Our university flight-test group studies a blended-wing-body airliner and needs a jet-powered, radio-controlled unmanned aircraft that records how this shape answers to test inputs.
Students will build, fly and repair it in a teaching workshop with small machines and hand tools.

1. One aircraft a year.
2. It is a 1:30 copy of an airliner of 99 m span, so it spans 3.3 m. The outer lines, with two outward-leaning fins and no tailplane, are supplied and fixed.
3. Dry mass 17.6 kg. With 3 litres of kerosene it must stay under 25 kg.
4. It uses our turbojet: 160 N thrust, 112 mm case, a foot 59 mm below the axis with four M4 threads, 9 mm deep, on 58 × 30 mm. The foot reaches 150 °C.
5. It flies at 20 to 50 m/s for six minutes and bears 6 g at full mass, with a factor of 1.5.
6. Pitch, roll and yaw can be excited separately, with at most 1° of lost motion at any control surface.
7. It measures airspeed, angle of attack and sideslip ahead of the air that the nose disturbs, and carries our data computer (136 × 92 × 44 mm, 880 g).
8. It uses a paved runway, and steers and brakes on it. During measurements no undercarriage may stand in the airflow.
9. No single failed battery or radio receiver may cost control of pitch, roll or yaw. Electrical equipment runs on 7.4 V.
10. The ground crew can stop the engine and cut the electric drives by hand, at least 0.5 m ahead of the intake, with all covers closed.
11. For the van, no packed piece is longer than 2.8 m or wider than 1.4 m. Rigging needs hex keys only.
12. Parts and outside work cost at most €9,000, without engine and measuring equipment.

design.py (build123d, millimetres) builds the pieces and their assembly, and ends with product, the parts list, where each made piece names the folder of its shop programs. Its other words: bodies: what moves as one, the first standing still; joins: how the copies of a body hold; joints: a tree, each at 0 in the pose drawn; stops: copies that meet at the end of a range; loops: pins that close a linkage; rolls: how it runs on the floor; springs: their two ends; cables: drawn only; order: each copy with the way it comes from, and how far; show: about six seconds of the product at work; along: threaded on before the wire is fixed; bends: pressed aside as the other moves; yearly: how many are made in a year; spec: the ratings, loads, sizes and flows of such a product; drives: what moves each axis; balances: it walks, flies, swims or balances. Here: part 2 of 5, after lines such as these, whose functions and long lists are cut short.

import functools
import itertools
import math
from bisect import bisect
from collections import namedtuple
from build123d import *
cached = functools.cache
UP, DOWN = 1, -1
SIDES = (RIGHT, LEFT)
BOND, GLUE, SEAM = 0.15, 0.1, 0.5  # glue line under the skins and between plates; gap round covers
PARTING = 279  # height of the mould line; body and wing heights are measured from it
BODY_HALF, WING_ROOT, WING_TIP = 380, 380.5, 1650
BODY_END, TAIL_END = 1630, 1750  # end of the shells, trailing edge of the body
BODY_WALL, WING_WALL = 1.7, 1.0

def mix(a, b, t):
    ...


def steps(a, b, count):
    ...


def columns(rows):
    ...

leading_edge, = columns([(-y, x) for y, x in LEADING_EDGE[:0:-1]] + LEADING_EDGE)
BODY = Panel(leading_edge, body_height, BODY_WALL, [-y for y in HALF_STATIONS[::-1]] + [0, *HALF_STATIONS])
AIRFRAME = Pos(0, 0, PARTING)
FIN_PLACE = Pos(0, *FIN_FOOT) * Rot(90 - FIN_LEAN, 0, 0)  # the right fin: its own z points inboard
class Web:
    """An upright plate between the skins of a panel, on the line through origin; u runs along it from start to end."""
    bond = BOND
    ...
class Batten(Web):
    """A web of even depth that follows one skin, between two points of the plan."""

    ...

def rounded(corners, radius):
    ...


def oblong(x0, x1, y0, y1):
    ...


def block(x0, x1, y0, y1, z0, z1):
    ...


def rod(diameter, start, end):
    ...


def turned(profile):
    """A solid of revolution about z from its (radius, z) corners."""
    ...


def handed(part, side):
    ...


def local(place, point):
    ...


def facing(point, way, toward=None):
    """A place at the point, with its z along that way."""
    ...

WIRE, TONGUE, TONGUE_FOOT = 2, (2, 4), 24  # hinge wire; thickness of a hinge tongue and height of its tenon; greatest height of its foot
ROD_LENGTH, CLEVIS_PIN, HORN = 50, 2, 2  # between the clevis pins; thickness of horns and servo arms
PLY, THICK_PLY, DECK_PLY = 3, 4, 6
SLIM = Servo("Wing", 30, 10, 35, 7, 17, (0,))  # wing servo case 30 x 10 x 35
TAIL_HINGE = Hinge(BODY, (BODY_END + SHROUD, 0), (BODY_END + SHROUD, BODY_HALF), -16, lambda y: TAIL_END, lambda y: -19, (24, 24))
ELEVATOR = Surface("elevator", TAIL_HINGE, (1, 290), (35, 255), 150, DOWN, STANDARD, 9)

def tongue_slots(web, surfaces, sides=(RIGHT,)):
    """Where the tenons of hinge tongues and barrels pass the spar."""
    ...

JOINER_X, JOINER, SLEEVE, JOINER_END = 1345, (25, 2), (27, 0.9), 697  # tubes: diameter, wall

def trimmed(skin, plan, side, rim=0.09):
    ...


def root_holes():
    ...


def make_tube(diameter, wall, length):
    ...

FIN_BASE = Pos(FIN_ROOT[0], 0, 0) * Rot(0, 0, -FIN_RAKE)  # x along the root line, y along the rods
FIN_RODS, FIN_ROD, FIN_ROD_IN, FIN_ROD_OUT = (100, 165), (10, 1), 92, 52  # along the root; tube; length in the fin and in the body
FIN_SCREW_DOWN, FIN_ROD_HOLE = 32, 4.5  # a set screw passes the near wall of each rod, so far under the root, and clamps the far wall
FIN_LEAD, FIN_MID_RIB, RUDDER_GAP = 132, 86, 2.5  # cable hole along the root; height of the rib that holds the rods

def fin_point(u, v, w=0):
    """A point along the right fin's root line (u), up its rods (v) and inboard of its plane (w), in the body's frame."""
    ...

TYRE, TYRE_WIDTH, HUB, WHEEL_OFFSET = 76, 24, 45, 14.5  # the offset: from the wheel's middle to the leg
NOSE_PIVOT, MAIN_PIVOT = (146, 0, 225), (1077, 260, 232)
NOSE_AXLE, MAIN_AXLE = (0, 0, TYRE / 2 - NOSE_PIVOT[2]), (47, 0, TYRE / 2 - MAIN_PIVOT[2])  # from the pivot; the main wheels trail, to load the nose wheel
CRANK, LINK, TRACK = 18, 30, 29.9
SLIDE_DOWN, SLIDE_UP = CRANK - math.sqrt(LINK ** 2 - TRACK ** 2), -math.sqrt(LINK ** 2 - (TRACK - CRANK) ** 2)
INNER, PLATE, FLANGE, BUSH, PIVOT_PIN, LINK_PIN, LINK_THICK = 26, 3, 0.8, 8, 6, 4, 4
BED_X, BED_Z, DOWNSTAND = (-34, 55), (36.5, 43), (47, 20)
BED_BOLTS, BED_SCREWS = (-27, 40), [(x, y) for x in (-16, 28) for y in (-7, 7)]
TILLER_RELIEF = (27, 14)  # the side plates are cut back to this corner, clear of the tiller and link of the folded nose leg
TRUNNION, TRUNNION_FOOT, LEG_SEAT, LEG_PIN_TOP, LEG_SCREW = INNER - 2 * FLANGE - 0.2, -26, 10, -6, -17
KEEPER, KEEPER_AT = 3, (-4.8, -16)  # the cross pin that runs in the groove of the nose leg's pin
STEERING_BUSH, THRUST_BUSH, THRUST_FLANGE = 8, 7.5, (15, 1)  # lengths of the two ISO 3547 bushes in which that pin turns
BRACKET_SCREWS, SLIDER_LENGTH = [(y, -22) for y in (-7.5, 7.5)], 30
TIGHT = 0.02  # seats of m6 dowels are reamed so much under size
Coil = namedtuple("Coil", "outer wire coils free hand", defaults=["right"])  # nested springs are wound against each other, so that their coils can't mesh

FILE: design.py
class Leg:
    """A telescopic leg; heights from the pivot. The piston: diameter, top, and the bore of one that holds its springs."""

    def __init__(self, outside, bore, top, bottom, pin, pin_end, screw, vent, guide, travel, piston, spigot, shoulder, spring_foot, springs):
        self.outside, self.bore, self.top, self.bottom, self.pin, self.pin_end, self.screw, self.vent = outside, bore, top, bottom, pin, pin_end, screw, vent
        self.guide, self.travel, self.spigot, self.shoulder, self.spring_foot = guide, travel, spigot, shoulder, spring_foot
        (self.piston, self.piston_top, self.hollow), self.springs, self.roof = piston, springs, pin_end - 2.5
        self.fitted, self.flat = self.roof - spring_foot, pin / 2 - 0.7  # the flat: from the pin's axis to where its set screws bear


TILLER_BOSS, TILLER_THICK, STEERING_AT = 16, 5, (-22, -8)
NOSE_LEG = Leg(outside=14, bore=10, top=TRUNNION_FOOT - THRUST_FLANGE[1] - GLUE - TILLER_THICK, bottom=-112, pin=8, pin_end=-50, screw=-42, vent=-65, guide=-102.5, travel=(0, 10),
               piston=(10, -90, 0), spigot=(6, 9), shoulder=-137, spring_foot=-90, springs={"Nose spring": Coil(9.5, 1.3, 11, 43)})
# A main piston runs in two lined bushes 44 apart, and slides under half its load in drag up to a friction of 0.2. Its two nested springs give 50 to 410 N (3.5 J);
MAIN_LEG = Leg(outside=18, bore=16, top=TRUNNION_FOOT - GLUE, bottom=-111, pin=LEG_SEAT, pin_end=-39.5, screw=-33, vent=-74, guide=-98.5, travel=(0, 15),
               piston=(14, -57.5, 12), spigot=(10, 13), shoulder=-130, spring_foot=-95, springs={"Main spring": Coil(11.5, 2.1, 13, 54.5), "Inner spring": Coil(6.6, 1.2, 24.5, 57.5, "left")})
LEG_BUSHES, BUFFER, BUSH_TIGHT = (25, 10), 7, 0.03  # lengths of the upper and lower ISO 3547 bush, and of the buffer
NOSE_COLLAR, GUIDE_PIN, ARM_PIN, ARM_HEAD, ARM_SHANK, ARM_STEP = (13, -122), 3, -136.5, 24, 8, -147
STEERING_Z = NOSE_LEG.top + HORN / 2


def bed_profile():
    with BuildSketch() as side:
        add([oblong(*BED_X, *BED_Z), oblong(DOWNSTAND[0], BED_X[1], DOWNSTAND[1], BED_Z[1])])
        fillet(min(side.vertices(), key=lambda v: math.dist((v.X, v.Y), (DOWNSTAND[0], BED_Z[0]))), 4.2)
    return side.sketch


@cached
def make_retract_bed():
    with BuildPart() as bed:
        extrude(Plane.XZ * bed_profile(), amount=INNER / 2, both=True)
        add([rod(3.2, (x, -20, sum(BED_Z) / 2), (x, 20, sum(BED_Z) / 2)) for x in BED_BOLTS], mode=Mode.SUBTRACT)
        add([rod(4, (x, y, 30), (x, y, 50)) for x, y in BED_SCREWS] + [rod(10, (40, 0, TRACK), (60, 0, TRACK))], mode=Mode.SUBTRACT)  # M4; M10 x 1
    return bed.part


@cached
def make_retract_plate():
    with BuildPart() as plate:
        with BuildSketch():
            add(rounded([(-10, -9.5), (7, -9.5), TILLER_RELIEF, (BED_X[1], 17), (BED_X[1], BED_Z[1]), (BED_X[0], BED_Z[1]), (BED_X[0], 22), (-10, 12)], 2.5))
            with Locations(((SLIDE_DOWN + SLIDE_UP) / 2, TRACK)):
                SlotCenterToCenter(SLIDE_DOWN - SLIDE_UP + 0.4, LINK_PIN + 0.3, mode=Mode.SUBTRACT)
            for at, diameter in [((0, 0), BUSH), ((3, 16), 10), *(((x, sum(BED_Z) / 2), 3.2) for x in BED_BOLTS)]:
                with Locations(at):
                    Circle(diameter / 2, mode=Mode.SUBTRACT)
        extrude(amount=PLATE / 2, both=True)
    return plate.part


def bush_profile():
    bore, seat = PIVOT_PIN / 2 + 0.025, BUSH / 2 + 0.015
    return [(bore, -FLANGE), (5.5, -FLANGE), (5.5, 0), (seat, 0), (seat, PLATE - 0.3), (seat - 0.2, PLATE), (bore, PLATE)]


@cached
def make_pivot_bush():
    return turned(bush_profile())


def trunnion_profile():
    with BuildSketch() as profile:
        with BuildLine():
            Polyline((-9, 0), (-9, TRUNNION_FOOT), (9, TRUNNION_FOOT), (9, -10))
            RadiusArc((9, -10), (14, -5), 5)
            Line((14, -5), (CRANK, -5))
            ThreePointArc((CRANK, -5), (CRANK + 5, 0), (CRANK, 5))
            Line((CRANK, 5), (0, 9))
            RadiusArc((0, 9), (-9, 0), -9)
        make_face()
    return profile.sketch


FORK_ROOT, FORK_SLOT = 12.5, LINK_THICK + 0.4


@cached
def make_trunnion():
    with BuildPart() as trunnion:
        extrude(Plane.XZ * trunnion_profile(), amount=TRUNNION / 2, both=True)
        add(block(FORK_ROOT, 30, -FORK_SLOT / 2, FORK_SLOT / 2, -10, 10), mode=Mode.SUBTRACT)
        add([rod(diameter - TIGHT, (x, -20, 0), (x, 20, 0)) for x, diameter in ((0, PIVOT_PIN), (CRANK, LINK_PIN))], mode=Mode.SUBTRACT)
        add([rod(LEG_SEAT, (0, 0, -30), (0, 0, LEG_PIN_TOP + 1)), rod(4, (0, 0, LEG_SCREW), (10, 0, LEG_SCREW))], mode=Mode.SUBTRACT)
        add(rod(KEEPER, *((KEEPER_AT[0], y, KEEPER_AT[1]) for y in (-20, 20))), mode=Mode.SUBTRACT)
        add([rod(3, (-10, y, z), (10, y, z)) for y, z in BRACKET_SCREWS], mode=Mode.SUBTRACT)
    return trunnion.part


SLIDER_Z, SLIDER_SLOT, SLIDER_CHAMFER = (-4.9, BED_Z[0] - TRACK - 0.1), 23, 2.5


def slider_plan():
    with BuildSketch() as plan:
        add(oblong(-6, SLIDER_LENGTH, -7, 7))
        with Locations((SLIDER_SLOT - 20, 0)):
            SlotOverall(40, FORK_SLOT, mode=Mode.SUBTRACT)
    return plan.sketch


@cached
def make_slider():
    with BuildPart() as slider:
        extrude(slider_plan().moved(Pos(0, 0, SLIDER_Z[0])), amount=SLIDER_Z[1] - SLIDER_Z[0])
        chamfer(slider.edges().filter_by(Axis.Y).group_by(Axis.X)[-1].sort_by(Axis.Z)[-1], SLIDER_CHAMFER)
        add([rod(LINK_PIN - TIGHT, (0, -10, 0), (0, 10, 0)), rod(4, (15, 0, 0), (35, 0, 0))], mode=Mode.SUBTRACT)
    return slider.part


@cached
def make_lock_link():
    with BuildPart() as link:
        with BuildSketch():
            with Locations((LINK / 2, 0)):
                Rectangle(LINK, 6.4)
            with Locations((0, 0), (LINK, 0)):
                Circle(4.5)
                Circle(LINK_PIN / 2 + 0.025, mode=Mode.SUBTRACT)
        extrude(amount=LINK_THICK / 2, both=True)
    return link.part


ACTUATOR_LENGTH = 84


@cached
def make_actuator_case():
    with BuildPart() as case:
        add(turned([(2.55, -8), (5, -8), (5, 0), (8, 0), (8, 52), (7.5, 52), (7.5, ACTUATOR_LENGTH), (0, ACTUATOR_LENGTH), (0, 51), (2.55, 51)]))
    return case.part


@cached
def make_actuator_rod():
    return turned([(0, -6.5), (2, -6.5), (2, 0), (2.5, 0), (2.5, 60), (0, 60)])


LEG_FLATS = {NOSE_LEG: [(-46, -27.5)], MAIN_LEG: [(-36.5, -29.5), (-20.5, -13.5)]}
STEERING_GROOVE, GROOVE_FLOOR = [KEEPER_AT[1] + way * (KEEPER / 2 + 0.1) for way in (-1, 1)], -KEEPER_AT[0] - KEEPER / 2 - 0.1


def leg_pin_profile(leg):
    r, top, end = leg.pin / 2 - 0.02, LEG_PIN_TOP, leg.pin_end + 0.5
    return [(r - 0.5, top), (r, top - 0.5), (r, end + 0.5), (r - 0.5, end)]


@cached
def make_leg_pin(leg):
    outline = leg_pin_profile(leg)
    with BuildPart() as pin:
        add(turned([(0, outline[0][1]), *outline, (0, outline[-1][1])]))
        add([block(leg.flat, 6, -6, 6, *span) for span in LEG_FLATS[leg]], mode=Mode.SUBTRACT)
        if leg is NOSE_LEG:
            add(turned([(r, z) for r, z in zip((GROOVE_FLOOR, 5, 5, GROOVE_FLOOR), [z for z in STEERING_GROOVE for _ in "ab"])]), mode=Mode.SUBTRACT)
    return pin.part


@cached
def make_lined_bush(bore, length, flange=None):
    """ISO 3547, wall 1, as pressed in; a flange lies from z = 0 up."""
    r, out = bore / 2, bore / 2 + 1 + BUSH_TIGHT / 2
    foot = [(flange[0] / 2, 0), (flange[0] / 2, flange[1]), (out, flange[1])] if flange else [(out, 0)]
    return turned([(r, 0), *foot, (out, length - 0.6), (out - 0.2, length), (r, length)])


def guide_slot(leg):
    return leg.guide + leg.travel[0], leg.guide + leg.travel[1]


@cached
def make_strut(leg):
    r, (low, high) = leg.outside / 2, guide_slot(leg)
    with BuildPart() as strut:
        add(turned([(leg.pin / 2, leg.top), (r - 0.4, leg.top), (r, leg.top - 0.4), (r, leg.bottom + 0.4), (r - 0.4, leg.bottom), (leg.bore / 2, leg.bottom),
                    (leg.bore / 2, leg.roof), (0, leg.roof), (0, leg.pin_end), (leg.pin / 2, leg.pin_end)]))
        with BuildSketch(Plane.XZ):
            with Locations((0, (low + high) / 2)):
                SlotCenterToCenter(high - low - 0.1, GUIDE_PIN + 0.1, rotation=90)
        extrude(amount=r + 1, both=True, mode=Mode.SUBTRACT)
        add([rod(4, (0, 0, leg.screw), (r + 1, 0, leg.screw)), rod(2.5, (0, -r - 1, leg.vent), (0, r + 1, leg.vent))], mode=Mode.SUBTRACT)  # set screw; vent
    return strut.part


def piston_profile(leg):
    r, (spigot, length) = leg.piston / 2 - 0.025, leg.spigot
    collar = [(r, NOSE_COLLAR[1]), (NOSE_COLLAR[0] / 2, NOSE_COLLAR[1]), (NOSE_COLLAR[0] / 2, leg.shoulder)] if leg is NOSE_LEG else [(r, leg.shoulder)]
    fit, end = spigot / 2 + 0.015, leg.shoulder - length
    return [(r - 0.4, leg.piston_top), (r, leg.piston_top - 0.4), *collar, (fit, leg.shoulder), (fit, end + 0.5), (fit - 0.3, end)]


def piston_pins(leg):
    return [(GUIDE_PIN - TIGHT / 2, leg.guide), (GUIDE_PIN, ARM_PIN) if leg is MAIN_LEG else (2, leg.shoulder - leg.spigot[1] / 2)]


@cached
def make_piston(leg):
    """Turned from bar that comes quenched and tempered."""
    outline = piston_profile(leg)
    with BuildPart() as piston:
        add(turned([(0, outline[0][1]), *outline, (0, outline[-1][1])]))
        add([rod(diameter, (0, -9, z), (0, 9, z)) for diameter, z in piston_pins(leg)], mode=Mode.SUBTRACT)
        if leg.hollow:
            add(rod(leg.hollow, (0, 0, leg.spring_foot), (0, 0, leg.piston_top)), mode=Mode.SUBTRACT)
    return piston.part


@cached
def make_leg_spring(leg, name):
    return make_tube(leg.springs[name].outer, leg.springs[name].wire, leg.fitted)


def tiller_plan():
    with BuildSketch() as plan:
        Circle(TILLER_BOSS / 2)
        with Locations((0, SLIM.arm / 2)):
            SlotCenterToCenter(SLIM.arm, 5, rotation=90)
        fillet([v for v in plan.vertices() if 0 < v.Y < TILLER_BOSS / 2], 3.2)
    return plan.sketch


@cached
def make_tiller():
    with BuildPart() as tiller:
        extrude(tiller_plan(), amount=HORN)
        add(rod(TILLER_BOSS, (0, 0, HORN), (0, 0, TILLER_THICK)))
        add([rod(NOSE_LEG.pin, (0, 0, -1), (0, 0, 9)), rod(CLEVIS_PIN + 0.1, (0, SLIM.arm, -1), (0, SLIM.arm, 9)), rod(3, *((x, 0, TILLER_THICK / 2) for x in (0, 9)))], mode=Mode.SUBTRACT)
    return tiller.part


STEERING_SERVO = facing((*STEERING_AT, STEERING_Z), (0, 0, -1), (0, -1, 0))


@cached
def make_steering_bracket():
    """Holds the steering servo ahead of the nose trunnion."""
    seat = STEERING_Z - SLIM.lug_at
    with BuildPart() as bracket:
        add([block(-12, -9, -11, 11, TRUNNION_FOOT, seat + 4), block(-30, -12, -23, 23, seat, seat + 4)])
        add([rod(3.4, (-13, y, z), (-8, y, z)) for y, z in BRACKET_SCREWS], mode=Mode.SUBTRACT)
        add([cut.moved(STEERING_SERVO) for cut in servo_cuts(SLIM)], mode=Mode.SUBTRACT)
    return bracket.part


def servo_cuts(servo):
    half = servo.width / 2 + 0.25
    return [block(servo.ends[0] - 0.25, servo.ends[1] + 0.25, -half, half, -30, -10), *(rod(1.7, (x, y, -30), (x, y, -10)) for x, y in servo.holes)]


FORK_THICK, FORK_ARM = 9, 7.5


def fork_profile():
    top, under, out, foot = NOSE_LEG.shoulder, NOSE_LEG.shoulder - NOSE_LEG.spigot[1], WHEEL_OFFSET + FORK_ARM, NOSE_AXLE[2] - 6
    with BuildSketch() as profile:
        Polygon((-6.5, top), (-6.5, under), (WHEEL_OFFSET, under), (WHEEL_OFFSET, foot), (out, foot), (out, top), align=None)
        for corner, radius in (((WHEEL_OFFSET, under), 3.5), ((out, top), 9)):
            fillet(min(profile.vertices(), key=lambda v: math.dist((v.X, v.Y), corner)), radius)
    return profile.sketch


@cached
def make_nose_fork():
    (diameter, z), axle = piston_pins(NOSE_LEG)[1], NOSE_AXLE[2]
    with BuildPart() as fork:
        extrude(Plane.YZ * fork_profile(), amount=FORK_THICK / 2, both=True)
        add([rod(NOSE_LEG.spigot[0], (0, 0, -150), (0, 0, -130)), rod(diameter, (0, -10, z), (0, 6.5, z)), rod(5, (0, 10, axle), (0, 25, axle))], mode=Mode.SUBTRACT)
    return fork.part


def arm_profile():
    x, _, z = MAIN_AXLE
    return rounded([(-1, -97), (9, -97), (12, -141), (x + 11, z - 1), (x - 1, z - 11), (-7, -149), (-13, -124), (-11, -117), (-6, -113)], 3.5)


ARM_SLOT = MAIN_LEG.outside + 0.4


@cached
def make_main_arm():
    x, _, z = MAIN_AXLE
    with BuildPart() as arm:
        extrude(Plane.XZ * arm_profile(), amount=ARM_HEAD / 2, both=True)
        add([block(-30, x + 20, side * ARM_SHANK / 2, side * 20, -220, ARM_STEP) for side in SIDES], mode=Mode.SUBTRACT)
        add(block(-30, 40, -ARM_SLOT / 2, ARM_SLOT / 2, MAIN_LEG.shoulder, -80), mode=Mode.SUBTRACT)
        add([rod(MAIN_LEG.spigot[0], (0, 0, MAIN_LEG.shoulder - MAIN_LEG.spigot[1] - 1), (0, 0, -120)), rod(GUIDE_PIN, (0, -15, ARM_PIN), (0, 15, ARM_PIN))], mode=Mode.SUBTRACT)
        add([rod(5, (x, -9, z), (x, 9, z)), rod(3, *((x + BRAKE_PEG[0], y, z + BRAKE_PEG[1]) for y in (-9, 9)))], mode=Mode.SUBTRACT)
    return arm.part


WEB, RIM, SEAT, BEARING, SPACER, BRAKE_PEG = 6.5, 10, 20, (5, 13, 4), 7, (-3, 10)  # half widths of the hub; radius under the tyre; F695 bearing
LIP, SPACER_RING = 1.5, (BEARING[0] + 0.1, 7)
HUB_DISH = [(BEARING[1] / 2 - 0.005, WEB), (15.5, WEB), (19, RIM), (HUB / 2, RIM)]


ARMATURE, BRAKE_GAP, DRIVE_PIN, DRIVE_PIN_OUT = (16, 30, 1.5), 0.3, (2, 6), 1.3  # a brake's armature floats on three pins of the hub
DRIVE_PINS, DRIVE_PIN_DEPTH = [Vector(11.5, 0).rotate(Axis.Z, angle) for angle in (0, 120, 240)], 5.5


@cached
def make_hub():
    half = [*HUB_DISH, (HUB / 2, RIM - LIP), (SEAT, RIM - LIP)]
    with BuildPart() as hub:
        add(turned(half + [(r, -z) for r, z in half[::-1]]))
        add([rod(DRIVE_PIN[0], (at.X, at.Y, -WEB), (at.X, at.Y, DRIVE_PIN_DEPTH - WEB)) for at in DRIVE_PINS], mode=Mode.SUBTRACT)
    return hub.part


@cached
def make_brake_disc():
    with BuildPart() as disc:
        add(make_ring(*ARMATURE))
        with Locations(*DRIVE_PINS):
            Cylinder(DRIVE_PIN[0] / 2 + 0.1, 10, mode=Mode.SUBTRACT)
    return disc.part


@cached
def make_tyre():
    lip, wide = HUB / 2 + 0.1, TYRE_WIDTH / 2
    with BuildPart() as tyre:
        with BuildSketch(Plane.XZ):
            with BuildLine():
                Polyline((lip, RIM), (lip, RIM - 1.55), (SEAT + 0.02, RIM - 1.55), (SEAT + 0.02, 1.55 - RIM), (lip, 1.55 - RIM), (lip, -RIM))
                ThreePointArc((lip, -RIM), (29.5, -wide), (35.5, -8))
                ThreePointArc((35.5, -8), (TYRE / 2, 0), (35.5, 8))
                ThreePointArc((35.5, 8), (29.5, wide), (lip, RIM))
            make_face()
        revolve(axis=Axis.Z)
    return tyre.part


@cached
def make_ring(bore, outside, width):
    return make_tube(outside, (outside - bore) / 2, width)


@cached
def make_bearing_outer():
    r, width = BEARING[1] / 2, BEARING[2]
    return turned([(3.85, 0), (r, 0), (r, width - 1), (7.5, width - 1), (7.5, width), (3.85, width), (3.85, 3), (5.05, 3), (5.05, 1), (3.85, 1)])


@cached
def make_bearing_inner():
    """The inner ring with its balls."""
    r, width = BEARING[0] / 2, BEARING[2]
    return turned([(r, 0), (3.8, 0), (3.8, 1.03), (5.02, 1.03), (5.02, 2.97), (3.8, 2.97), (3.8, width), (r, width)])


@cached
def make_brake_magnet():
    with BuildPart() as magnet:
        add(make_ring(7.4, ARMATURE[1], WHEEL_OFFSET - WEB - ARMATURE[2] - BRAKE_GAP))
        add(rod(2.9, *((math.hypot(*BRAKE_PEG), 0, z) for z in (-4, 1))))
    return magnet.part


# ---------------------------------------------------------------- gear doors
DOOR_THICK, DOOR_SWING, DOOR_OFFSET = 2.4, 90, 20  # the offset: from the hinge to the bay's edge
DOOR_LUG, DOOR_SERVO, DOOR_ARM, DOOR_ARM_OPEN, DOOR_BOW = (50, -2), (0, 36), 25, -20, 16  # across the bay and up from the hinge
HINGE_ARC, HINGE_FOOT = (28, 32), (30, 44, -4)  # radii of the offset hinge; its foot: from, to, height
LUG_OPEN = Vector(DOOR_LUG[1], -DOOR_LUG[0])
ARM_OPEN = Vector(*DOOR_SERVO) + Vector(DOOR_ARM, 0).rotate(Axis.Z, DOOR_ARM_OPEN)
DOOR_LINK = (ARM_OPEN - LUG_OPEN).length


class Door:
    """A door that hangs from the bay's -y edge, as on the right main gear. Its frame: x across the bay, y up, z aft along the hinge."""

    def __init__(self, edge, far, rib, axis, hinges, link, strip, parts):
        self.edge, self.far, self.hinges, self.link, self.strip, self.parts = edge, far, hinges, link, strip, parts
        self.reach = edge - DOOR_OFFSET - rib - GLUE
        ends = [Vector(x, edge - DOOR_OFFSET, BODY.z(x, edge, DOWN) + lift) for x, lift in axis]
        self.start, self.way = ends[0], (ends[1] - ends[0]).normalized()
        self.place = facing(self.start, self.way, (0, 1, 0))

    def s(self, x):
        return (x - self.start.X) / self.way.X

    def bay(self):
        with BuildSketch() as sketch:
            Polygon(*((x, self.edge) for x in (self.parts[0][0], self.parts[-1][1])), *self.far[::-1], align=None)
        return sketch.sketch

    def skin(self, u, s, depth):
        """Height of the belly over the hinge's frame."""
        w = 0
        for _ in range(4):
            at = local(self.place, (u, w, s))
            w += (BODY.z(at.X, at.Y, DOWN, depth) - at.Z) * self.way.X
        return w

    def pad(self, u0, u1, s, half, top, slant=0):
        ends = [(u0 + slant * way, u1 + slant * way, s + way) for way in (-half, half)]
        return Solid.make_loft([Wire.make_polygon([(a, self.skin(a, t, 1.4), t), (b, self.skin(b, t, 1.4), t), (b, top, t), (a, top, t)]) for a, b, t in ends], ruled=True)

    def strip_seat(self, start, end):
        """The rib under the strip, within the leaf that runs from start to end."""
        (x0, u0), (x1, u1), w = self.strip
        a, b = max(x0 - 4, start + 2), min(x1 + 4, end - 2)
        u = mix(u0, u1, ((a + b) / 2 - x0) / (x1 - x0))
        return self.pad(u - 3, u + 3, self.s((a + b) / 2), (b - a) / 2, w, (u1 - u0) / (x1 - x0))

    def strip_place(self):
        (x0, u0), (x1, u1), w = self.strip
        return facing((u0, w + GLUE + THICK_PLY / 2, self.s(x0)), (0, 1, 0), (u1 - u0, 0, self.s(x1) - self.s(x0)))


KEEL_Y, GEAR_RIB_Y = 75, 170
NOSE_DOOR = Door(-33, [(114, 27), (200, 36), (378, 27)], PLY / 2 - KEEL_Y, ((150, 11), (330, 11)), (222, 350), 256, ((178, 73), (230, 61), -7), [(114, 203), (204.5, 378)])
MAIN_DOOR = Door(221, [(1064, 295), (1316, 295)], GEAR_RIB_Y + THICK_PLY / 2, ((1100, 13), (1245, 13)), (1104, 1245), 1191, ((1072, 68), (1140, 44), 1.5), [(1018, 1316)])
STRIP_WIDTH = 11


@cached
def make_door(door, part, side):
    x0, x1 = door.parts[part]
    sections = []
    for x in steps(x0 - 3, x1 + 3, 10):
        outer, inner = (Edge.make_spline([Vector(x, y, BODY.z(x, y, DOWN, depth)) for y in steps(door.edge - 2, door.far[-1][1] + 2, 8)], parameters=list(range(9))) for depth in (0, DOOR_THICK))
        sections.append(Wire([outer, Edge.make_line(outer @ 1, inner @ 1), inner, Edge.make_line(inner @ 0, outer @ 0)]))
    with BuildSketch(Plane.XY.offset(-200)) as plan:
        add(door.bay())
        offset(amount=-1.2, kind=Kind.INTERSECTION)
        add(oblong(x0, x1, door.edge + 2.6, 400), mode=Mode.INTERSECT)
    with BuildPart() as panel:
        add(Solid.make_loft(sections))
        extrude(plan.sketch, amount=200, mode=Mode.INTERSECT)
    with BuildPart() as leaf:
        add(panel.part.moved(door.place.inverse()))
        add([door.pad(*HINGE_FOOT[:2], door.s(x), 3, HINGE_FOOT[2] - GLUE) for x in door.hinges if x0 < x < x1] + [door.strip_seat(x0, x1)])
        if x0 < door.link < x1:
            (u, w), s = DOOR_LUG, door.s(door.link)
            add([door.pad(u - 2.6, u + 2.6, s, HORN / 2, w), door.pad(u - 5, u + 5, s, 4, w - 3.6), rod(5.2, (u, w, s - HORN / 2), (u, w, s + HORN / 2))])
            add(rod(CLEVIS_PIN + 0.2, (u, w, s - 2), (u, w, s + 2)), mode=Mode.SUBTRACT)
    return handed(leaf.part, side)


@cached
def make_door_strip(door):
    (x0, u0), (x1, u1), _ = door.strip
    length = math.hypot(door.s(x1) - door.s(x0), u1 - u0)
    with BuildPart() as strip:
        with BuildSketch():
            with Locations((length / 2, 0)):
                SlotCenterToCenter(length + 6, STRIP_WIDTH)
        extrude(amount=THICK_PLY / 2, both=True)
    return strip.part


@cached
def make_door_hinge():
    """An offset hinge: it reaches round the edge of the bay."""
    (inner, outer), (u0, u1, w) = HINGE_ARC, HINGE_FOOT
    with BuildPart() as hinge:
        with BuildSketch():
            Circle(outer)
            Circle(inner, mode=Mode.SUBTRACT)
            add(oblong(-4, outer, w, outer), mode=Mode.INTERSECT)
            add([oblong(-4, 0.5, 0, inner + 2), oblong(u0, u1, w, w + 4)])
            Circle(4.2)
            Circle(WIRE / 2 + 0.1, mode=Mode.SUBTRACT)
        extrude(amount=PLY / 2, both=True)
    return hinge.part


def door_servo_place(door):
    return facing((*DOOR_SERVO, door.s(door.link)), (0, 0, -1), (0, -1, 0))


@cached
def make_door_carrier(door, side):
    """Bonded to a rib; carries the hinge pins and the servo."""
    wall, seat = -door.reach, door.s(door.link) - SLIM.lug_at
    with BuildPart() as carrier:
        add([block(wall, wall + 2.5, 13, 36, door.s(door.hinges[0]) - 4.8, door.s(door.hinges[1]) + 4.8), block(wall, 9, 20, 68, seat, seat + 4)])
        for s in (door.s(x) + way * (PLY + 0.3) for x in door.hinges for way in (-1, 1)):
            with BuildSketch(Plane.XY.offset(s)):
                Polygon((wall, 13), (-2, -2.6), (2.6, 2), (wall, 30), align=None)
                Circle(3.4)
                Circle(WIRE / 2 + 0.05, mode=Mode.SUBTRACT)
            extrude(amount=PLY / 2, both=True)
        add([cut.moved(door_servo_place(door)) for cut in servo_cuts(SLIM)], mode=Mode.SUBTRACT)
    return handed(carrier.part, side)


@cached
def make_door_link():
    """Bowed to pass the edge of the bay, with a clevis at each end."""
    with BuildPart() as link:
        with BuildSketch():
            with BuildLine() as path:
                ThreePointArc((0, 0), (DOOR_LINK / 2, -DOOR_BOW), (DOOR_LINK, 0))
            SlotArc(path.edges()[0], 5)
        extrude(amount=3, both=True)
        with Locations((0, 0, 0), (DOOR_LINK, 0, 0)):
            Cylinder(8, HORN + 0.5, mode=Mode.SUBTRACT)
            Cylinder(CLEVIS_PIN / 2 + 0.05, 10, mode=Mode.SUBTRACT)
    return link.part


# ---------------------------------------------------------------- centre body: shells, covers and frames
CAP_END, COVER_END = 36, 463
HATCH = [(918, 30), (1053, 262), (1262, 262)]  # the right half of its outline
LATCH_Y, CATCH_X, LATCH_X, LATCH_STROKE, TONGUE_X = 92, 1254, 1281, 8, 932
HATCH_TONGUE, UNDER_SKIN = (48, 36), BODY_WALL + 0.13
TONGUE_PLACE = BODY.tangent(TONGUE_X, 0, UP, UNDER_SKIN) * Pos(0, 0, -PLY / 2)
COVER_SCREWS, COVER_SCREW_Z, BLOCK_LEAN = (132, 279, 440), 7, (0.05, 0.09)  # the last pair holds the cover's rear edge down; slope of the blocks behind them
HATCH_BEAM, HATCH_CROSS_X, HATCH_SIDE_Y, HATCH_BEAM_END = 18, (1066, 1228), 254, 1258  # depth and places of the frame that holds the hatch's edges down against suction
WELL, WELL_FLOOR, WELL_WALL, WELL_FLANGE = (520, 650, 178, 226), 48, 2, 8  # the open well of the switches and the fuel cock in the right flank: x, y, underside
ENGINE_AT, ENGINE_R = (1357, 0, 394 - PARTING), 56
ENGINE_FOOT, ENGINE_SCREWS, ENGINE_THREAD = (58, 132, 22, -59), [(x, y) for x in (66, 124) for y in (-15, 15)], 9  # x from, to, half width, z; four M4 and their depth
ENGINE_POSTS, ENGINE_POST, ENGINE_POST_LENGTH = [(ENGINE_AT[0] + x, y) for x, y in ENGINE_SCREWS], (12, 8, 4.5), 27  # they carry the engine clear of its saddle: outside, spigot, bore
INSULATOR_SEAT = (6.1, 3.5)  # in the head of a post
INSULATOR, SCREW_WAY, SCREW_GUIDE = 3, 9, (14, 0.9)
GUIDE_X, GUIDE_PAD = sorted({x for x, _ in ENGINE_POSTS}), (10.5, 17, 28)  # the pads that those tubes stand on: bore, length and width
ENGINE_LOOM_HOLE, HOSE_HOLE, VENT_AT = (1452, 0), (1366, -33), (1150, 88)
FRAME_X = dict(nose=89.5, cover=COVER_END, middle=690, hatch=897, spar=1329, engine=1492, rear=TAIL_HINGE.spar_x(0))
GEAR_BEAM_X, GEAR_DECK_END, ROOT_RIB_Y = 1010, 1150, BODY_HALF - THICK_PLY / 2
ROOT_FACE = BODY_HALF - THICK_PLY - GLUE
NOSE_DECK_Z, GEAR_DECK_Z = (pivot[2] + BED_Z[1] - PARTING for pivot in (NOSE_PIVOT, MAIN_PIVOT))  # their undersides
TRAY_Z, ENGINE_BED_Z, ENGINE_BED_X = -89, ENGINE_AT[2] + ENGINE_FOOT[3] - INSULATOR - ENGINE_POST_LENGTH - DECK_PLY, (1392, FRAME_X["engine"] - PLY / 2 - GLUE)
DECK_TOP, TRAY_TOP = NOSE_DECK_Z + DECK_PLY, TRAY_Z + DECK_PLY
NOSE_WALL = [FRAME_X["nose"] + way * DECK_PLY / 2 for way in (-1, 1)]  # faces of the nose frame
AIR_DATA, AIR_DATA_Z, EAR, EAR_HOLE = (56, 36, 26), 42, 3.5, 4  # the box on the nose frame; thickness of a unit's ears, and from its case to their holes
TRAY_TABS, BED_TABS, DECK_TABS = [(x, x + 40) for x in (930, 1090, 1250)], [(1405, 1445)], [(1040, 1075), (1100, 1135)]


def body_skin_end(y):
    return BODY_END + 15


@cached
def body_skin(face):
    return BODY.skin(face, body_skin_end)


def hatch_plan(grow=0.0):
    with BuildSketch() as plan:
        add(rounded(HATCH[::-1] + [(x, -y) for x, y in HATCH], 6))
        if grow:
            offset(amount=grow)
    return plan.sketch


def well_plan(grow=0.0):
    x0, x1, y0, y1 = WELL
    with BuildSketch() as plan:
        with Locations(((x0 + x1) / 2, (y0 + y1) / 2)):
            RectangleRounded(x1 - x0 + 2 * grow, y1 - y0 + 2 * grow, 8 + grow)
    return plan.sketch


def through_deck(u):
    """Where the line u along the right fin's root meets the deck."""
    return next(p for v in steps(0, -20, 80) if (p := fin_point(u, v)).Z < BODY.z(p.X, p.Y, UP) - BODY_WALL / 2)


def upper_shell_plan():
    with BuildSketch() as plan:
        add(oblong(COVER_END + SEAM / 2, BODY_END, -BODY_HALF, BODY_HALF))
        add([hatch_plan(SEAM), well_plan()], mode=Mode.SUBTRACT)
        with Locations(*ENGINE_POSTS, ENGINE_LOOM_HOLE):
            Circle(7.5, mode=Mode.SUBTRACT)
        with Locations(*[(p.X, side * p.Y) for p in map(through_deck, (*FIN_RODS, FIN_LEAD)) for side in SIDES]):
            Circle(6.5, mode=Mode.SUBTRACT)
        with Locations(HOSE_HOLE):
            Circle(4.3, mode=Mode.SUBTRACT)
        with Locations(*[(LATCH_X - 3, side * LATCH_Y) for side in SIDES]):
            SlotOverall(LATCH_STROKE + 7, 4, mode=Mode.SUBTRACT)
    return plan.sketch


def lower_shell_plan():
    right = [MAIN_DOOR.bay(), *ELEVATOR.openings(DOWN)]
    left = [mirror(opening, Plane.XZ) for opening in (*right, NOSE_DOOR.bay())]
    with BuildSketch() as plan:
        add(oblong(CAP_END + GLUE, BODY_END, -BODY_HALF, BODY_HALF))
        add(right + left, mode=Mode.SUBTRACT)
        with Locations(VENT_AT):
            Circle(3.4, mode=Mode.SUBTRACT)
        with Locations(*ENGINE_POSTS):  # pass the engine's screws and their key
            Circle(SCREW_WAY / 2, mode=Mode.SUBTRACT)
    return plan.sketch


def nose_cover_plan():
    return oblong(CAP_END + SEAM, COVER_END - SEAM / 2, -BODY_HALF, BODY_HALF)


@cached
def make_upper_shell():
    return trimmed(body_skin(UP), upper_shell_plan(), UP)


@cached
def make_lower_shell():
    return trimmed(body_skin(DOWN), lower_shell_plan(), DOWN)


def cover_screw_place(x):
    """On the right side of the nose cover, z pointing out."""
    def flank(x, z):
        low, high = 0, BODY_HALF
        for _ in range(30):
            y = (low + high) / 2
            low, high = (y, high) if BODY.z(x, y, UP) > z else (low, y)
        return Vector(x, y, z)
    along, up = flank(x + 1, COVER_SCREW_Z) - flank(x - 1, COVER_SCREW_Z), flank(x, COVER_SCREW_Z + 1) - flank(x, COVER_SCREW_Z - 1)
    return facing(flank(x, COVER_SCREW_Z), up.cross(along), along)


@cached
def make_nose_cover():
    holes = [rod(3.4, (0, 0, -4), (0, 0, 2)).moved(cover_screw_place(x)) for x in COVER_SCREWS]
    holes += [mirror(hole, Plane.XZ) for hole in holes]
    with BuildPart() as cover:
        add(trimmed(body_skin(UP), nose_cover_plan(), UP, SEAM))
        add(holes, mode=Mode.SUBTRACT)
    return cover.part


@cached
def make_top_hatch():
    return trimmed(body_skin(UP), hatch_plan(), UP)


@cached
def make_cover_block(lean):
    """Stands on the nose deck behind a screw of the cover, and leans as the flank does there; x points out."""
    foot = NOSE_DECK_Z + DECK_PLY + GLUE - COVER_SCREW_Z
    with BuildPart() as cover_block:
        with BuildSketch(Plane.XZ):
            Polygon((-0.2 - 5 * lean, 5), (5 * lean - 0.2, -5), (-0.6, foot), (-12, foot), (-12, 5), align=None)
        extrude(amount=7, both=True)
        add(rod(2.3, (1, 0, lean), (-13, 0, -13 * lean)), mode=Mode.SUBTRACT)
    return cover_block.part


BOOM, BOOM_DIP, BOOM_IN, BOOM_OUT, PROBE, PROBE_OUT = (8, 1), 1.7, 84, 453, (5.9, 1), 538  # tubes; degrees down; lengths in and ahead of the nose
BOOM_PLACE = Rot(0, -90 - BOOM_DIP, 0)  # z points forward along the boom
BOOM_SCREW_X, VANES_AT, VANE_POSE = 66, (320, 307), (95, -100)


@cached
def make_nose_cap():
    """The tip of the nose, with the socket of the boom."""
    sections = []
    for y in steps(-60, 60, 12):
        top, bottom = (BODY.curve(y, CAP_END + 25, face, count=12) for face in (UP, DOWN))
        sections.append(Wire([top, Edge.make_line(top @ 1, bottom @ 1), bottom]))
    with BuildPart() as hollow:
        with BuildSketch():
            with Locations((CAP_END, 0)):
                Ellipse(CAP_END - 9, 41)
            add(oblong(0, CAP_END + 1, 8, 60), mode=Mode.INTERSECT)
        revolve(axis=Axis.X)
    with BuildPart() as cap:
        add(Solid.make_loft(sections))
        add(block(-5, CAP_END - GLUE / 2, -70, 70, -80, 80), mode=Mode.INTERSECT)
        add(hollow.part, mode=Mode.SUBTRACT)
        add([rod(16.4, (8, 0, 0), (NOSE_WALL[0] - GLUE, 0, 0)), rod(10, (BOOM_SCREW_X, 0, 0), (BOOM_SCREW_X, 0, 13))])
        add([rod(BOOM[0] + 0.2, (0, 0, -BOOM_IN), (0, 0, 5)).moved(BOOM_PLACE), rod(6, (0, 0, -95), (0, 0, 0)).moved(BOOM_PLACE)], mode=Mode.SUBTRACT)
        add(rod(5, (BOOM_SCREW_X, 0, 3), (BOOM_SCREW_X, 0, 14)), mode=Mode.SUBTRACT)
    return cap.part


def frame_web(name, thickness=PLY):
    return Web(BODY, (FRAME_X[name], 0), 90, -ROOT_FACE, ROOT_FACE, thickness)


FRAMES = {name: frame_web(name, dict(nose=DECK_PLY, spar=THICK_PLY).get(name, PLY)) for name in FRAME_X}
FRAMES["nose"].bond = BOND / 2
FRAME_WINDOWS = dict(  # spans of y on the right half
    nose=[], cover=[(8, 62), (90, 160), (172, 205)], middle=[(8, 62), (88, 157), (184, 300)], hatch=[(8, 62), (88, 157), (184, 262), (274, 356)],
    spar=[(8, 62), (88, 157), (184, 262), (276, 352)], engine=[(8, 62), (88, 157), (184, 262), (274, 340)], rear=[(48, 66), (86, 116), (172, 232), (280, 340)])
KEEL_RIB = Web(BODY, (0, KEEL_Y), 0, NOSE_WALL[1] + GLUE, FRAME_X["rear"] - PLY / 2 - GLUE, PLY)
GEAR_RIB = Web(BODY, (0, GEAR_RIB_Y), 0, FRAME_X["middle"] - 20, FRAME_X["engine"] + 20, THICK_PLY)
ROOT_RIB = Web(BODY, (0, ROOT_RIB_Y), 0, leading_edge(BODY_HALF), BODY_END + 1, THICK_PLY)
GEAR_BEAM = Web(BODY, (GEAR_BEAM_X, 0), 90, GEAR_RIB_Y + THICK_PLY / 2 + GLUE, ROOT_FACE, THICK_PLY)
HALVING = -25  # ribs and frames are slotted to this height


def crossing(rib, name):
    return rib.start < FRAME_X[name] < rib.end


@cached
def make_frame(name):
    web = FRAMES[name]
    with BuildPart() as frame:
        with BuildSketch():
            add(web.outline())
            for a, b in FRAME_WINDOWS[name]:
                add(web.windows([(a, b), (-b, -a)], dict(spar=22, rear=12).get(name, 15)), mode=Mode.SUBTRACT)
            for rib in (KEEL_RIB, GEAR_RIB):
                if crossing(rib, name):
                    with Locations(*[(side * rib.origin[1], HALVING - 100) for side in SIDES]):
                        Rectangle(rib.thickness + 2 * GLUE, 200 + GLUE, mode=Mode.SUBTRACT)
            if name == "nose":
                with Locations((0, 2.5)):
                    Circle(4.5, mode=Mode.SUBTRACT)
                with Locations(*[(side * (AIR_DATA[0] / 2 + EAR_HOLE), AIR_DATA_Z) for side in SIDES]):
                    Circle(0.8, mode=Mode.SUBTRACT)
            if name == "rear":
                add(tongue_slots(web, (ELEVATOR,), SIDES), mode=Mode.SUBTRACT)
        extrude(amount=web.thickness / 2, both=True)
    return frame.part


def halving_slots(rib):
    with BuildSketch() as sketch:
        for name, frame in FRAMES.items():
            if crossing(rib, name):
                with Locations((FRAME_X[name], HALVING + 100)):
                    Rectangle(frame.thickness + 2 * GLUE, 200 + GLUE)
        with Locations((JOINER_X, 0)):
            Circle(SLEEVE[0] / 2 + GLUE)
    return sketch.sketch


def mortises(tabs, z, thickness):
    return [oblong(a - GLUE, b + GLUE, z - GLUE, z + thickness + GLUE) for a, b in tabs]

HATCH_CROSS_BEAMS = [Batten(BODY, UP, (x, -HATCH_SIDE_Y - 5), (x, HATCH_SIDE_Y + 5), HATCH_BEAM, PLY) for x in HATCH_CROSS_X]
HATCH_SPINE, HATCH_LATCH_BEAM, HATCH_SIDE_BEAM = HATCH_BEAMS = [Batten(BODY, UP, (x, y), (HATCH_BEAM_END, y), HATCH_BEAM, thickness) for x, y, thickness in (
    (TONGUE_X - 6, 0, DECK_PLY), (968, LATCH_Y + 9.55, PLY), (1056, HATCH_SIDE_Y, PLY))]


def hatch_halving(x, y):
    return BODY.z(x, y, UP, BODY_WALL + BOND) - HATCH_BEAM / 2


@cached
def make_hatch_beam(beam):
    x0, y = beam.origin
    with BuildPart() as part:
        with BuildSketch():
            add(beam.outline())
            add([oblong(x - x0 - PLY / 2 - GLUE, x - x0 + PLY / 2 + GLUE, 0, hatch_halving(x, y) + GLUE) for x in HATCH_CROSS_X], mode=Mode.SUBTRACT)
            if beam is HATCH_SPINE:  # it lies under the tongue
                front, rear = ((p.X - x0, p.Z) for p in (local(TONGUE_PLACE, (u, 0, -PLY / 2 - GLUE)) for u in (-HATCH_TONGUE[0] / 2, HATCH_TONGUE[0] / 2 + 0.5)))
                Polygon(front, rear, (rear[0], 120), (front[0], 120), align=None, mode=Mode.SUBTRACT)
        extrude(amount=beam.thickness / 2, both=True)
    return part.part


@cached
def make_hatch_cross_beam(beam):
    x, y0 = beam.origin
    with BuildPart() as part:
        with BuildSketch():
            add(beam.outline())
            for y, half in {(side * other.origin[1], other.thickness / 2 + GLUE) for other in HATCH_BEAMS for side in SIDES}:
                add(oblong(y - y0 - half, y - y0 + half, hatch_halving(x, y), 120), mode=Mode.SUBTRACT)
        extrude(amount=PLY / 2, both=True)
    return part.part


def hatch_notches(rib):
    """Where the hatch's cross beams swing down into a rib."""
    return [oblong(x - 5.5, x + 5.5, rib.edge(x, UP) - HATCH_BEAM - 1, 120) for x in HATCH_CROSS_X]


def notched_window(rib, a, b, floor, radius):
    """A window under the hatch; where a notch lies over it, it leaves a deeper edge."""
    margin = 16 + HATCH_BEAM * any(a - 10 < x < b + 10 for x in HATCH_CROSS_X)
    return rounded([(a, floor), (b, floor), (b, rib.edge(b, UP) - margin), (a, rib.edge(a, UP) - margin)], radius)


@cached
def make_keel_rib():
    with BuildPart() as rib:
        with BuildSketch():
            add(KEEL_RIB.outline())
            add([halving_slots(KEEL_RIB), oblong(0, COVER_END, NOSE_DECK_Z - GLUE, 150)], mode=Mode.SUBTRACT)
            add(KEEL_RIB.windows([(482, 570), (584, 672), (708, 788), (802, 880), (1510, 1585)], 17), mode=Mode.SUBTRACT)
            add([notched_window(KEEL_RIB, a, b, -66, 14) for a, b in ((916, 1050), (1082, 1212), (1244, 1312))] + hatch_notches(KEEL_RIB), mode=Mode.SUBTRACT)
            add(rounded([(1376, -62), (1474, -48), (1474, 4), (1376, 4)], 12), mode=Mode.SUBTRACT)
            add(mortises(TRAY_TABS, TRAY_Z, DECK_PLY) + mortises(BED_TABS, ENGINE_BED_Z, DECK_PLY), mode=Mode.SUBTRACT)
        extrude(amount=PLY / 2, both=True)
    return rib.part


@cached
def make_gear_rib():
    with BuildPart() as rib:
        with BuildSketch():
            add(GEAR_RIB.outline())
            add([halving_slots(GEAR_RIB), *mortises(DECK_TABS, GEAR_DECK_Z, DECK_PLY)], mode=Mode.SUBTRACT)
            add(GEAR_RIB.windows([(708, 788), (802, 880), (916, 994), (1372, 1474)], 16), mode=Mode.SUBTRACT)
            add([notched_window(GEAR_RIB, a, b, z, 10) for a, b, z in ((1030, 1140, 18), (1165, 1306, -10))] + hatch_notches(GEAR_RIB), mode=Mode.SUBTRACT)
            add([rounded([(a, GEAR_RIB.edge(a, DOWN) + 16), (b, GEAR_RIB.edge(b, DOWN) + 16), (b, -26), (a, -26)], 12) for a, b in ((1026, 1086), (1260, 1312))], mode=Mode.SUBTRACT)
        extrude(amount=THICK_PLY / 2, both=True)
    return rib.part


FIN_NUT, FIN_NUT_AT, FIN_SCREW, FIN_SCREW_PAST = (4, 7, 3.2), 14.4, 20, 3.7  # ISO 4032; from a rod's axis to the wall that the nut bears on; the set screw's length, and its tip past that axis
FIN_PLUG, FIN_PLUG_OUT = (10, 14), 8  # the round connector at the fin's root, and how far it stands out


def fin_screw(u):
    """Where the set screw meets the rod at u."""
    return fin_point(u, -FIN_SCREW_DOWN)


@cached
def make_body_root_rib():
    """Aft of the shells it is the side wall of the tail."""
    tail = steps(BODY_END + 0.2, TAIL_END, 6)
    top, bottom = ([(x, BODY.z(x, BODY_HALF, face)) for x in tail] for face in (UP, DOWN))
    with BuildPart() as rib:
        with BuildSketch():
            with BuildLine():
                Spline(*top)
                Spline(*bottom)
                Line(top[0], bottom[0])
                Line(top[-1], bottom[-1])
            make_face()
            add(ROOT_RIB.outline())
            add([root_holes(), *mortises(DECK_TABS, GEAR_DECK_Z, DECK_PLY), ROOT_RIB.windows([(762, 834), (915, 992), (1162, 1232), (1248, 1312), (1402, 1476)], 18)], mode=Mode.SUBTRACT)
            add([rounded([(1028, z), (1132, z), (1132, ROOT_RIB.edge(1132, face) - face * 16), (1028, ROOT_RIB.edge(1028, face) - face * 16)][::face], 10) for face, z in ((UP, 18), (DOWN, -20))], mode=Mode.SUBTRACT)
            with Locations(*[(fin_screw(u).X, fin_screw(u).Z) for u in FIN_RODS]):
                Circle(3, mode=Mode.SUBTRACT)
            with Locations((TAIL_HINGE.x(0), TAIL_HINGE.z)):
                Circle(WIRE / 2 + 0.05, mode=Mode.SUBTRACT)
        extrude(amount=THICK_PLY / 2, both=True)
    return rib.part


@cached
def make_gear_beam():
    with BuildPart() as beam:
        with BuildSketch():
            add(GEAR_BEAM.outline())
            for (a, b), face in itertools.product(((188, 262), (280, 358)), (UP, DOWN)):
                corners = [(a, face * 20), (b, face * 20), *((u, GEAR_BEAM.edge(u, face) - face * 15) for u in (b, a))]
                add(rounded(corners[::face], 11), mode=Mode.SUBTRACT)
        extrude(amount=THICK_PLY / 2, both=True)
    return beam.part


DECK_BEAM = 26  # height of the beam that stiffens the free edge of a gear deck


@cached
def make_deck_beam():
    with BuildPart() as beam:
        extrude(oblong(GEAR_BEAM.start, ROOT_FACE, GLUE, DECK_BEAM), amount=THICK_PLY / 2, both=True)
    return beam.part


def tabbed(x0, x1, y0, y1, tabs, rib):
    return [oblong(x0, x1, y0, y1), *(oblong(a, b, y0 - rib, y1 + rib) for a, b in tabs)]


def retract_screws(pivot):
    return [(pivot[0] + x, pivot[1] + y) for x, y in BED_SCREWS]


@cached
def make_gear_deck():
    with BuildPart() as deck:
        with BuildSketch():
            add(tabbed(GEAR_BEAM_X + THICK_PLY / 2 + GLUE, GEAR_DECK_END, GEAR_BEAM.start, ROOT_FACE, DECK_TABS, THICK_PLY))
            with Locations(*retract_screws(MAIN_PIVOT)):
                Circle(2.25, mode=Mode.SUBTRACT)
            with Locations((1085, 208), (1085, 325)):
                SlotOverall(70, 28, mode=Mode.SUBTRACT)
        extrude(amount=DECK_PLY / 2, both=True)
    return deck.part


BETWEEN_KEELS = KEEL_Y - PLY / 2 - GLUE


@cached
def make_engine_bed():
    with BuildPart() as bed:
        with BuildSketch():
            add(tabbed(*ENGINE_BED_X, -BETWEEN_KEELS, BETWEEN_KEELS, BED_TABS, PLY))
            with Locations(*ENGINE_POSTS):
                Circle(ENGINE_POST[1] / 2 + GLUE, mode=Mode.SUBTRACT)
            with Locations(ENGINE_LOOM_HOLE):
                Circle(7.5, mode=Mode.SUBTRACT)
        extrude(amount=DECK_PLY / 2, both=True)
    return bed.part


@cached
def make_fin_socket(side):
    """Takes the two rods of a fin, and holds the connector of its servo."""
    x0, x1, y0 = FRAME_X["engine"] + 14, FRAME_X["rear"] - PLY / 2 - GLUE, 305
    sections = [Wire.make_polygon([(x, y, BODY.z(x, y, face, BODY_WALL + BOND)) for y, face in ((y0, UP), (BODY_HALF, UP), (BODY_HALF, DOWN), (y0, DOWN))]) for x in steps(x0 - 2, x1 + 2, 5)]
    with BuildPart() as socket:
        add(block(x0, x1, ROOT_FACE - 4.5, ROOT_FACE, -90, 60))
        for u in FIN_RODS:
            at, low, high = fin_screw(u), fin_point(u, -FIN_ROD_OUT - 22), fin_point(u, 5)
            add([rod(17, low, high), rod(13, at, (at.X, ROOT_FACE, at.Z))])
            add(Solid.extrude(Face(Wire.make_polygon([p - Vector(2.5, 0, 0) for p in (low, high, Vector(high.X, ROOT_FACE, high.Z), Vector(low.X, ROOT_FACE, low.Z))])), (5, 0, 0)))
        seat = (-FIN_PLUG_OUT - FIN_PLUG[1], -FIN_PLUG_OUT - 1)
        add([piece.moved(AIRFRAME.inverse() * FIN_PLACE * FIN_BASE) for piece in (block(*FIN_RODS, *seat, -2.5, 2.5), rod(15, *((FIN_LEAD, v, 0) for v in seat)))])
        add(Solid.make_loft(sections), mode=Mode.INTERSECT)
        add(rod(FIN_PLUG[0] + 0.2, fin_point(FIN_LEAD, -40), fin_point(FIN_LEAD, 9)), mode=Mode.SUBTRACT)
        for u in FIN_RODS:
            at = fin_screw(u)
            add([rod(FIN_ROD[0] + 0.2, fin_point(u, -FIN_ROD_OUT - 1), fin_point(u, 9)), rod(4.4, at, (at.X, BODY_HALF, at.Z))], mode=Mode.SUBTRACT)
            half, wall = FIN_NUT[1] / 2 + 0.1, at.Y + FIN_NUT_AT
            add(block(at.X - half - 0.6, at.X + 10, wall - FIN_NUT[2] - 0.2, wall, at.Z - half, at.Z + half), mode=Mode.SUBTRACT)  # the nut slides in from behind
    return handed(socket.part, side)


@cached
def make_tail_piece(side):
    """The fixed trailing edge under a fin."""
    y0 = ELEVATOR.span[1] + 1.5

    def wedge(x0, x1, ys, depth):
        return Solid.make_loft([Wire.make_polygon([(x, y, BODY.z(x, y, face, depth)) for y, face in ((ys[0], UP), (ys[1], UP), (ys[1], DOWN), (ys[0], DOWN))]) for x in steps(x0, x1, 4)])
    with BuildPart() as tail:
        add([wedge(BODY_END + 0.2, TAIL_END, (y0, ROOT_FACE), 0), wedge(BODY_END - 10, BODY_END + 2, (y0 + 0.5, ROOT_FACE - 0.5), BODY_WALL + BOND)])
        add([wedge(BODY_END - 12, BODY_END + 8, (y0 + 3, ROOT_FACE - 3), 3.2), wedge(BODY_END + 5, TAIL_END - 10, (y0 + 2, ROOT_FACE - 2), 1.3)], mode=Mode.SUBTRACT)
        add(rod(WIRE + 0.2, (TAIL_HINGE.x(0), 0, TAIL_HINGE.z), (TAIL_HINGE.x(0), 400, TAIL_HINGE.z)), mode=Mode.SUBTRACT)
    return handed(tail.part, side)


@cached
def make_hatch_tongue():
    with BuildPart() as tongue:
        with BuildSketch():
            RectangleRounded(*HATCH_TONGUE, 6)
        extrude(amount=PLY / 2, both=True)
    return tongue.part


BOLT_DEPTH = 4.5


@cached
def make_hatch_catch():
    with BuildPart() as catch:
        add(block(-6, 6, -8, 8, -9, 0))
        add(rod(3.6, (-7, 0, -BOLT_DEPTH), (7, 0, -BOLT_DEPTH)), mode=Mode.SUBTRACT)
    return catch.part


@cached
def make_latch_case():
    with BuildPart() as case:
        add(block(-16, 16, -5, 5, -8, 0))
        add([rod(3.1, (-17, 0, -BOLT_DEPTH), (12.05, 0, -BOLT_DEPTH)), block(-8.05, 2.05, -1.1, 1.1, -BOLT_DEPTH, 1)], mode=Mode.SUBTRACT)
    return case.part


@cached
def make_latch_bolt():
    with BuildPart() as bolt:
        add([rod(3, (-27, 0, -BOLT_DEPTH), (4, 0, -BOLT_DEPTH)), rod(2, (-7, 0, -BOLT_DEPTH), (-7, 0, 5))])
    return bolt.part


# ---------------------------------------------------------------- engine
SADDLE_ROWS = [(1346, 6, 3, 61), (1366, 22, 14, 62), (1390, 42, 29, 68), (1420, 56, 37, 73), (1460, 57, 38, 74), (1500, 56, 38, 74), (1535, 46, 32, 69), (1565, 24, 14, 60)]  # x, half widths below and above, height
SADDLE_WALL, SADDLE_GAP, LINER, SHIELD = 2.6, 4, 2, (1570, 1626, 100)  # gap to the engine, and the felt that lines it; the heat shield's x from, to and half width
ALONG_X = Rot(0, 90, 0)


@cached
def make_engine_cover():
    with BuildPart() as cover:
        with BuildSketch():
            with BuildLine():
                ThreePointArc((0, 44), (3.2, 51.8), (11, 55))
                Polyline((11, 55), (52, 55), (52, 27), (9, 27))
                ThreePointArc((9, 27), (2.6, 29.6), (0, 36))
                Line((0, 36), (0, 44))
            make_face()
        revolve(axis=Axis.X)
        add([rod(4.5, (46, 54, 0), (46, 56, 0)).rotate(Axis.X, angle) for angle in range(30, 360, 60)])
    return cover.part


@cached
def make_engine_case():
    x0, x1, half, z = ENGINE_FOOT
    with BuildPart() as case:
        with BuildSketch():
            with BuildLine():
                Polyline((52, 4.1), (52, ENGINE_R), (156, ENGINE_R))
                ThreePointArc((156, ENGINE_R), (189, 52.5), (221, 42))
                Polyline((221, 42), (223, 37), (262, 31), (262, 30), (205, 35), (205, 4.1), (52, 4.1))
            make_face()
        revolve(axis=Axis.X)
        add(block(x0, x1, -half, half, z, -48))
        add([rod(diameter, (x, 55, 0), (x, 57.2, 0)).rotate(Axis.X, angle) for x, angle, diameter in ((64, 132, 7), (92, 180, 6), (106, 140, 3), (142, 140, 3), (64, 48, 7))])
        add([rod(4, (x, y, z - 1), (x, y, z + ENGINE_THREAD)) for x, y in ENGINE_SCREWS], mode=Mode.SUBTRACT)
    return case.part


@cached
def make_engine_starter():
    with BuildPart() as starter:
        add(turned([(0, -49), (9, -49), (12.5, -45), (12.5, -14), (9, -5), (0, -5)]).moved(ALONG_X))
        for angle in (30, 150, 270):
            with BuildSketch(Plane.XY.rotated((angle, 0, 0))):
                Polygon((-16, 9), (-8, 9), (0, 37), (0, 43), (-3, 43), align=None)
            extrude(amount=1.5, both=True)
    return starter.part


@cached
def make_engine_rotor():
    with BuildPart() as rotor:
        add(turned([(0, 0), (4, 2), (6, 14), (14, 42), (25, 50), (4, 50), (4, 207), (20, 207), (20, 216), (0, 250)]).moved(ALONG_X))
        add([block(14, 48, 3, 26, -0.5, 0.5).rotate(Axis.X, angle) for angle in range(0, 360, 45)])
        add([block(208, 215, 18, 33, -0.6, 0.6).rotate(Axis.X, angle) for angle in range(0, 360, 20)])
    return rotor.part


def saddle_hull(x0, x1, wall):
    floor = lambda x: BODY.z(x, 0, UP) + BOND - wall
    rows = [(x, *(curve(x) for curve in columns(SADDLE_ROWS))) for x in steps(x0, x1, 11)]
    return Solid.make_loft([Wire.make_polygon([(x, wall - low, floor(x)), (x, low - wall, floor(x)), (x, high - wall, top + wall), (x, wall - high, top + wall)]) for x, low, high, top in rows])


@cached
def make_engine_saddle():
    """A fairing round the engine's posts; it bears no load, and its front locates the engine over them."""
    clear, ends = ENGINE_R + SADDLE_GAP, (SADDLE_ROWS[0][0], SADDLE_ROWS[-1][0])
    with BuildPart() as saddle:
        add(saddle_hull(*ends, 0))
        add(saddle_hull(ends[0] + 22, ends[1] - SADDLE_WALL, SADDLE_WALL), mode=Mode.SUBTRACT)
        room = turned([(0, -1), (ENGINE_R, -1), (ENGINE_R, 14), (clear, 52), (clear, 250), (0, 250)])  # the gap opens along the cool intake
        add(room.moved(Pos(*ENGINE_AT) * ALONG_X), mode=Mode.SUBTRACT)
    return saddle.part


@cached
def make_saddle_liner():
    """Covers the saddle's rim and the deck inside it, from the compressor to the turbine."""
    (x0, x1, half, _), outside = ENGINE_FOOT, ENGINE_R + SADDLE_GAP - GLUE
    with BuildPart() as liner:
        add(make_tube(2 * outside, LINER, 200).moved(Pos(*ENGINE_AT) * Pos(x0 - 4, 0, 0) * ALONG_X))
        add(saddle_hull(SADDLE_ROWS[0][0], SADDLE_ROWS[-1][0], 0), mode=Mode.INTERSECT)
        add(block(0, ENGINE_AT[0] + x1 + 2, -half - 2, half + 2, 0, 100), mode=Mode.SUBTRACT)
    return liner.part


def engine_post_profile():
    """From the top of the bed; the spigot passes through it, so that the screw's pull doesn't crush the plywood."""
    outside, spigot, _ = (diameter / 2 for diameter in ENGINE_POST)
    return [(spigot - 0.3, -DECK_PLY), (spigot, 0.3 - DECK_PLY), (spigot, 0), (outside, 0), (outside, ENGINE_POST_LENGTH)]


@cached
def make_engine_post():
    bore, seat, floor = ENGINE_POST[2] / 2, INSULATOR_SEAT[0] / 2, ENGINE_POST_LENGTH - INSULATOR_SEAT[1]
    return turned([(bore, -DECK_PLY), *engine_post_profile(), (seat, ENGINE_POST_LENGTH), (seat, floor), (bore, floor)])


@cached
def make_insulator():
    return turned([(2.15, -3), (3, -3), (3, 0), (6, 0), (6, INSULATOR), (2.15, INSULATOR)])


def guide_foot(x):
    """Height and slope of the pad that lies on the belly under an engine post."""
    front, middle, rear = (BODY.z(x + way * GUIDE_PAD[1] / 2, ENGINE_POSTS[0][1], DOWN, BODY_WALL + BOND + PLY + GLUE) for way in (-1, 0, 1))
    return round(middle, 2), round(math.degrees(math.atan2(rear - front, GUIDE_PAD[1])), 1)


@cached
def make_guide_pad():
    with BuildPart() as pad:
        with BuildSketch():
            RectangleRounded(*GUIDE_PAD[1:], 4)
            Circle(GUIDE_PAD[0] / 2, mode=Mode.SUBTRACT)
        extrude(amount=PLY / 2, both=True)
    return pad.part


@cached
def make_screw_guide(x):
    """A tube from the belly to the washer under the engine bed: a screw can't fall into the hull."""
    foot, slope = guide_foot(x)
    with BuildPart() as guide:
        add(make_tube(*SCREW_GUIDE, ENGINE_BED_Z - GLUE - foot + 5).moved(Pos(0, 0, foot - 5)))
        split(bisect_by=Plane(Pos(0, 0, foot) * Rot(0, -slope, 0)))
    return guide.part


@cached
def make_heat_shield():
    x0, x1, half = SHIELD
    sections = []
    for y in steps(-half, half, 6):
        under, over = (Edge.make_spline([Vector(x, y, BODY.z(x, y, UP) + lift) for x in steps(x0, x1, 4)], parameters=list(range(5))) for lift in (0.12, 1))
        sections.append(Wire([under, Edge.make_line(under @ 1, over @ 1), over, Edge.make_line(over @ 0, under @ 0)]))
    with BuildPart() as shield:
        add(Solid.make_loft(sections))
    return shield.part


# ---------------------------------------------------------------- air data boom
PROBE_IN, TIP, STATIC_HOLES, LEAD_HOLE = 14, 4, 6 * PROBE[0], 285  # static holes six diameters behind the tip
PROBE_LENGTH, SENSOR = PROBE_OUT - TIP - BOOM_OUT + PROBE_IN, (16, 11)
STOPPER, AIR_HOSE, AIR_HOSE_Y = 6, 1.6, 1.1  # length of the plug that closes the static chamber, and the two hoses through it
PORT, HOSE_SEAT, HOSE_SEAT_BORE, TIP_SPIGOT = 1, 4, AIR_HOSE + 0.05, 5  # the total pressure hose is bonded so deep into the tip, which parts it from the static chamber
WEIGHT, WEIGHT_AT = (8, 8), (-7.5, 0, 4.2)  # the slug that balances a vane, and its inner end
ALPHA_PLACE = facing((13, -6.2, VANES_AT[0]), (0, -1, 0), (0, 0, -1))  # in the boom's frame, where x is up and y is right
BETA_PLACE = facing((-6.2, 0, VANES_AT[1]), (-1, 0, 0), (0, 0, -1))


@cached
def make_boom():
    with BuildPart() as boom:
        add(make_tube(*BOOM, BOOM_IN + BOOM_OUT))
        add(rod(3.5, (0, 0, BOOM_IN + LEAD_HOLE), (-5, 0, BOOM_IN + LEAD_HOLE)), mode=Mode.SUBTRACT)
    return boom.part


@cached
def make_probe_tube():
    z = PROBE_LENGTH + TIP - STATIC_HOLES
    with BuildPart() as probe:
        add(make_tube(*PROBE, PROBE_LENGTH))
        add([rod(1, (0, -4, z), (0, 4, z)), rod(1, (-4, 0, z), (4, 0, z))], mode=Mode.SUBTRACT)
    return probe.part


def probe_tip_profile():
    r, spigot = PROBE[0] / 2, PROBE[0] / 2 - PROBE[1] - 0.03
    return [(1, TIP), (2, TIP - 0.7), (2.7, TIP - 1.9), (r, TIP - 3), (r, 0), (spigot, 0), (spigot, -TIP_SPIGOT)]


@cached
def make_probe_tip():
    seat, floor = HOSE_SEAT_BORE / 2, HOSE_SEAT - TIP_SPIGOT
    return turned([(PORT / 2, TIP), *probe_tip_profile(), (seat, -TIP_SPIGOT), (seat, floor), (PORT / 2, floor)])


@cached
def make_probe_stopper():
    with BuildPart() as stopper:
        add(rod(BOOM[0] - 2 * BOOM[1] - 0.05, (0, 0, -STOPPER), (0, 0, 0)))
        add([rod(AIR_HOSE, (0, side * AIR_HOSE_Y, -STOPPER), (0, side * AIR_HOSE_Y, 0)) for side in SIDES], mode=Mode.SUBTRACT)
    return stopper.part
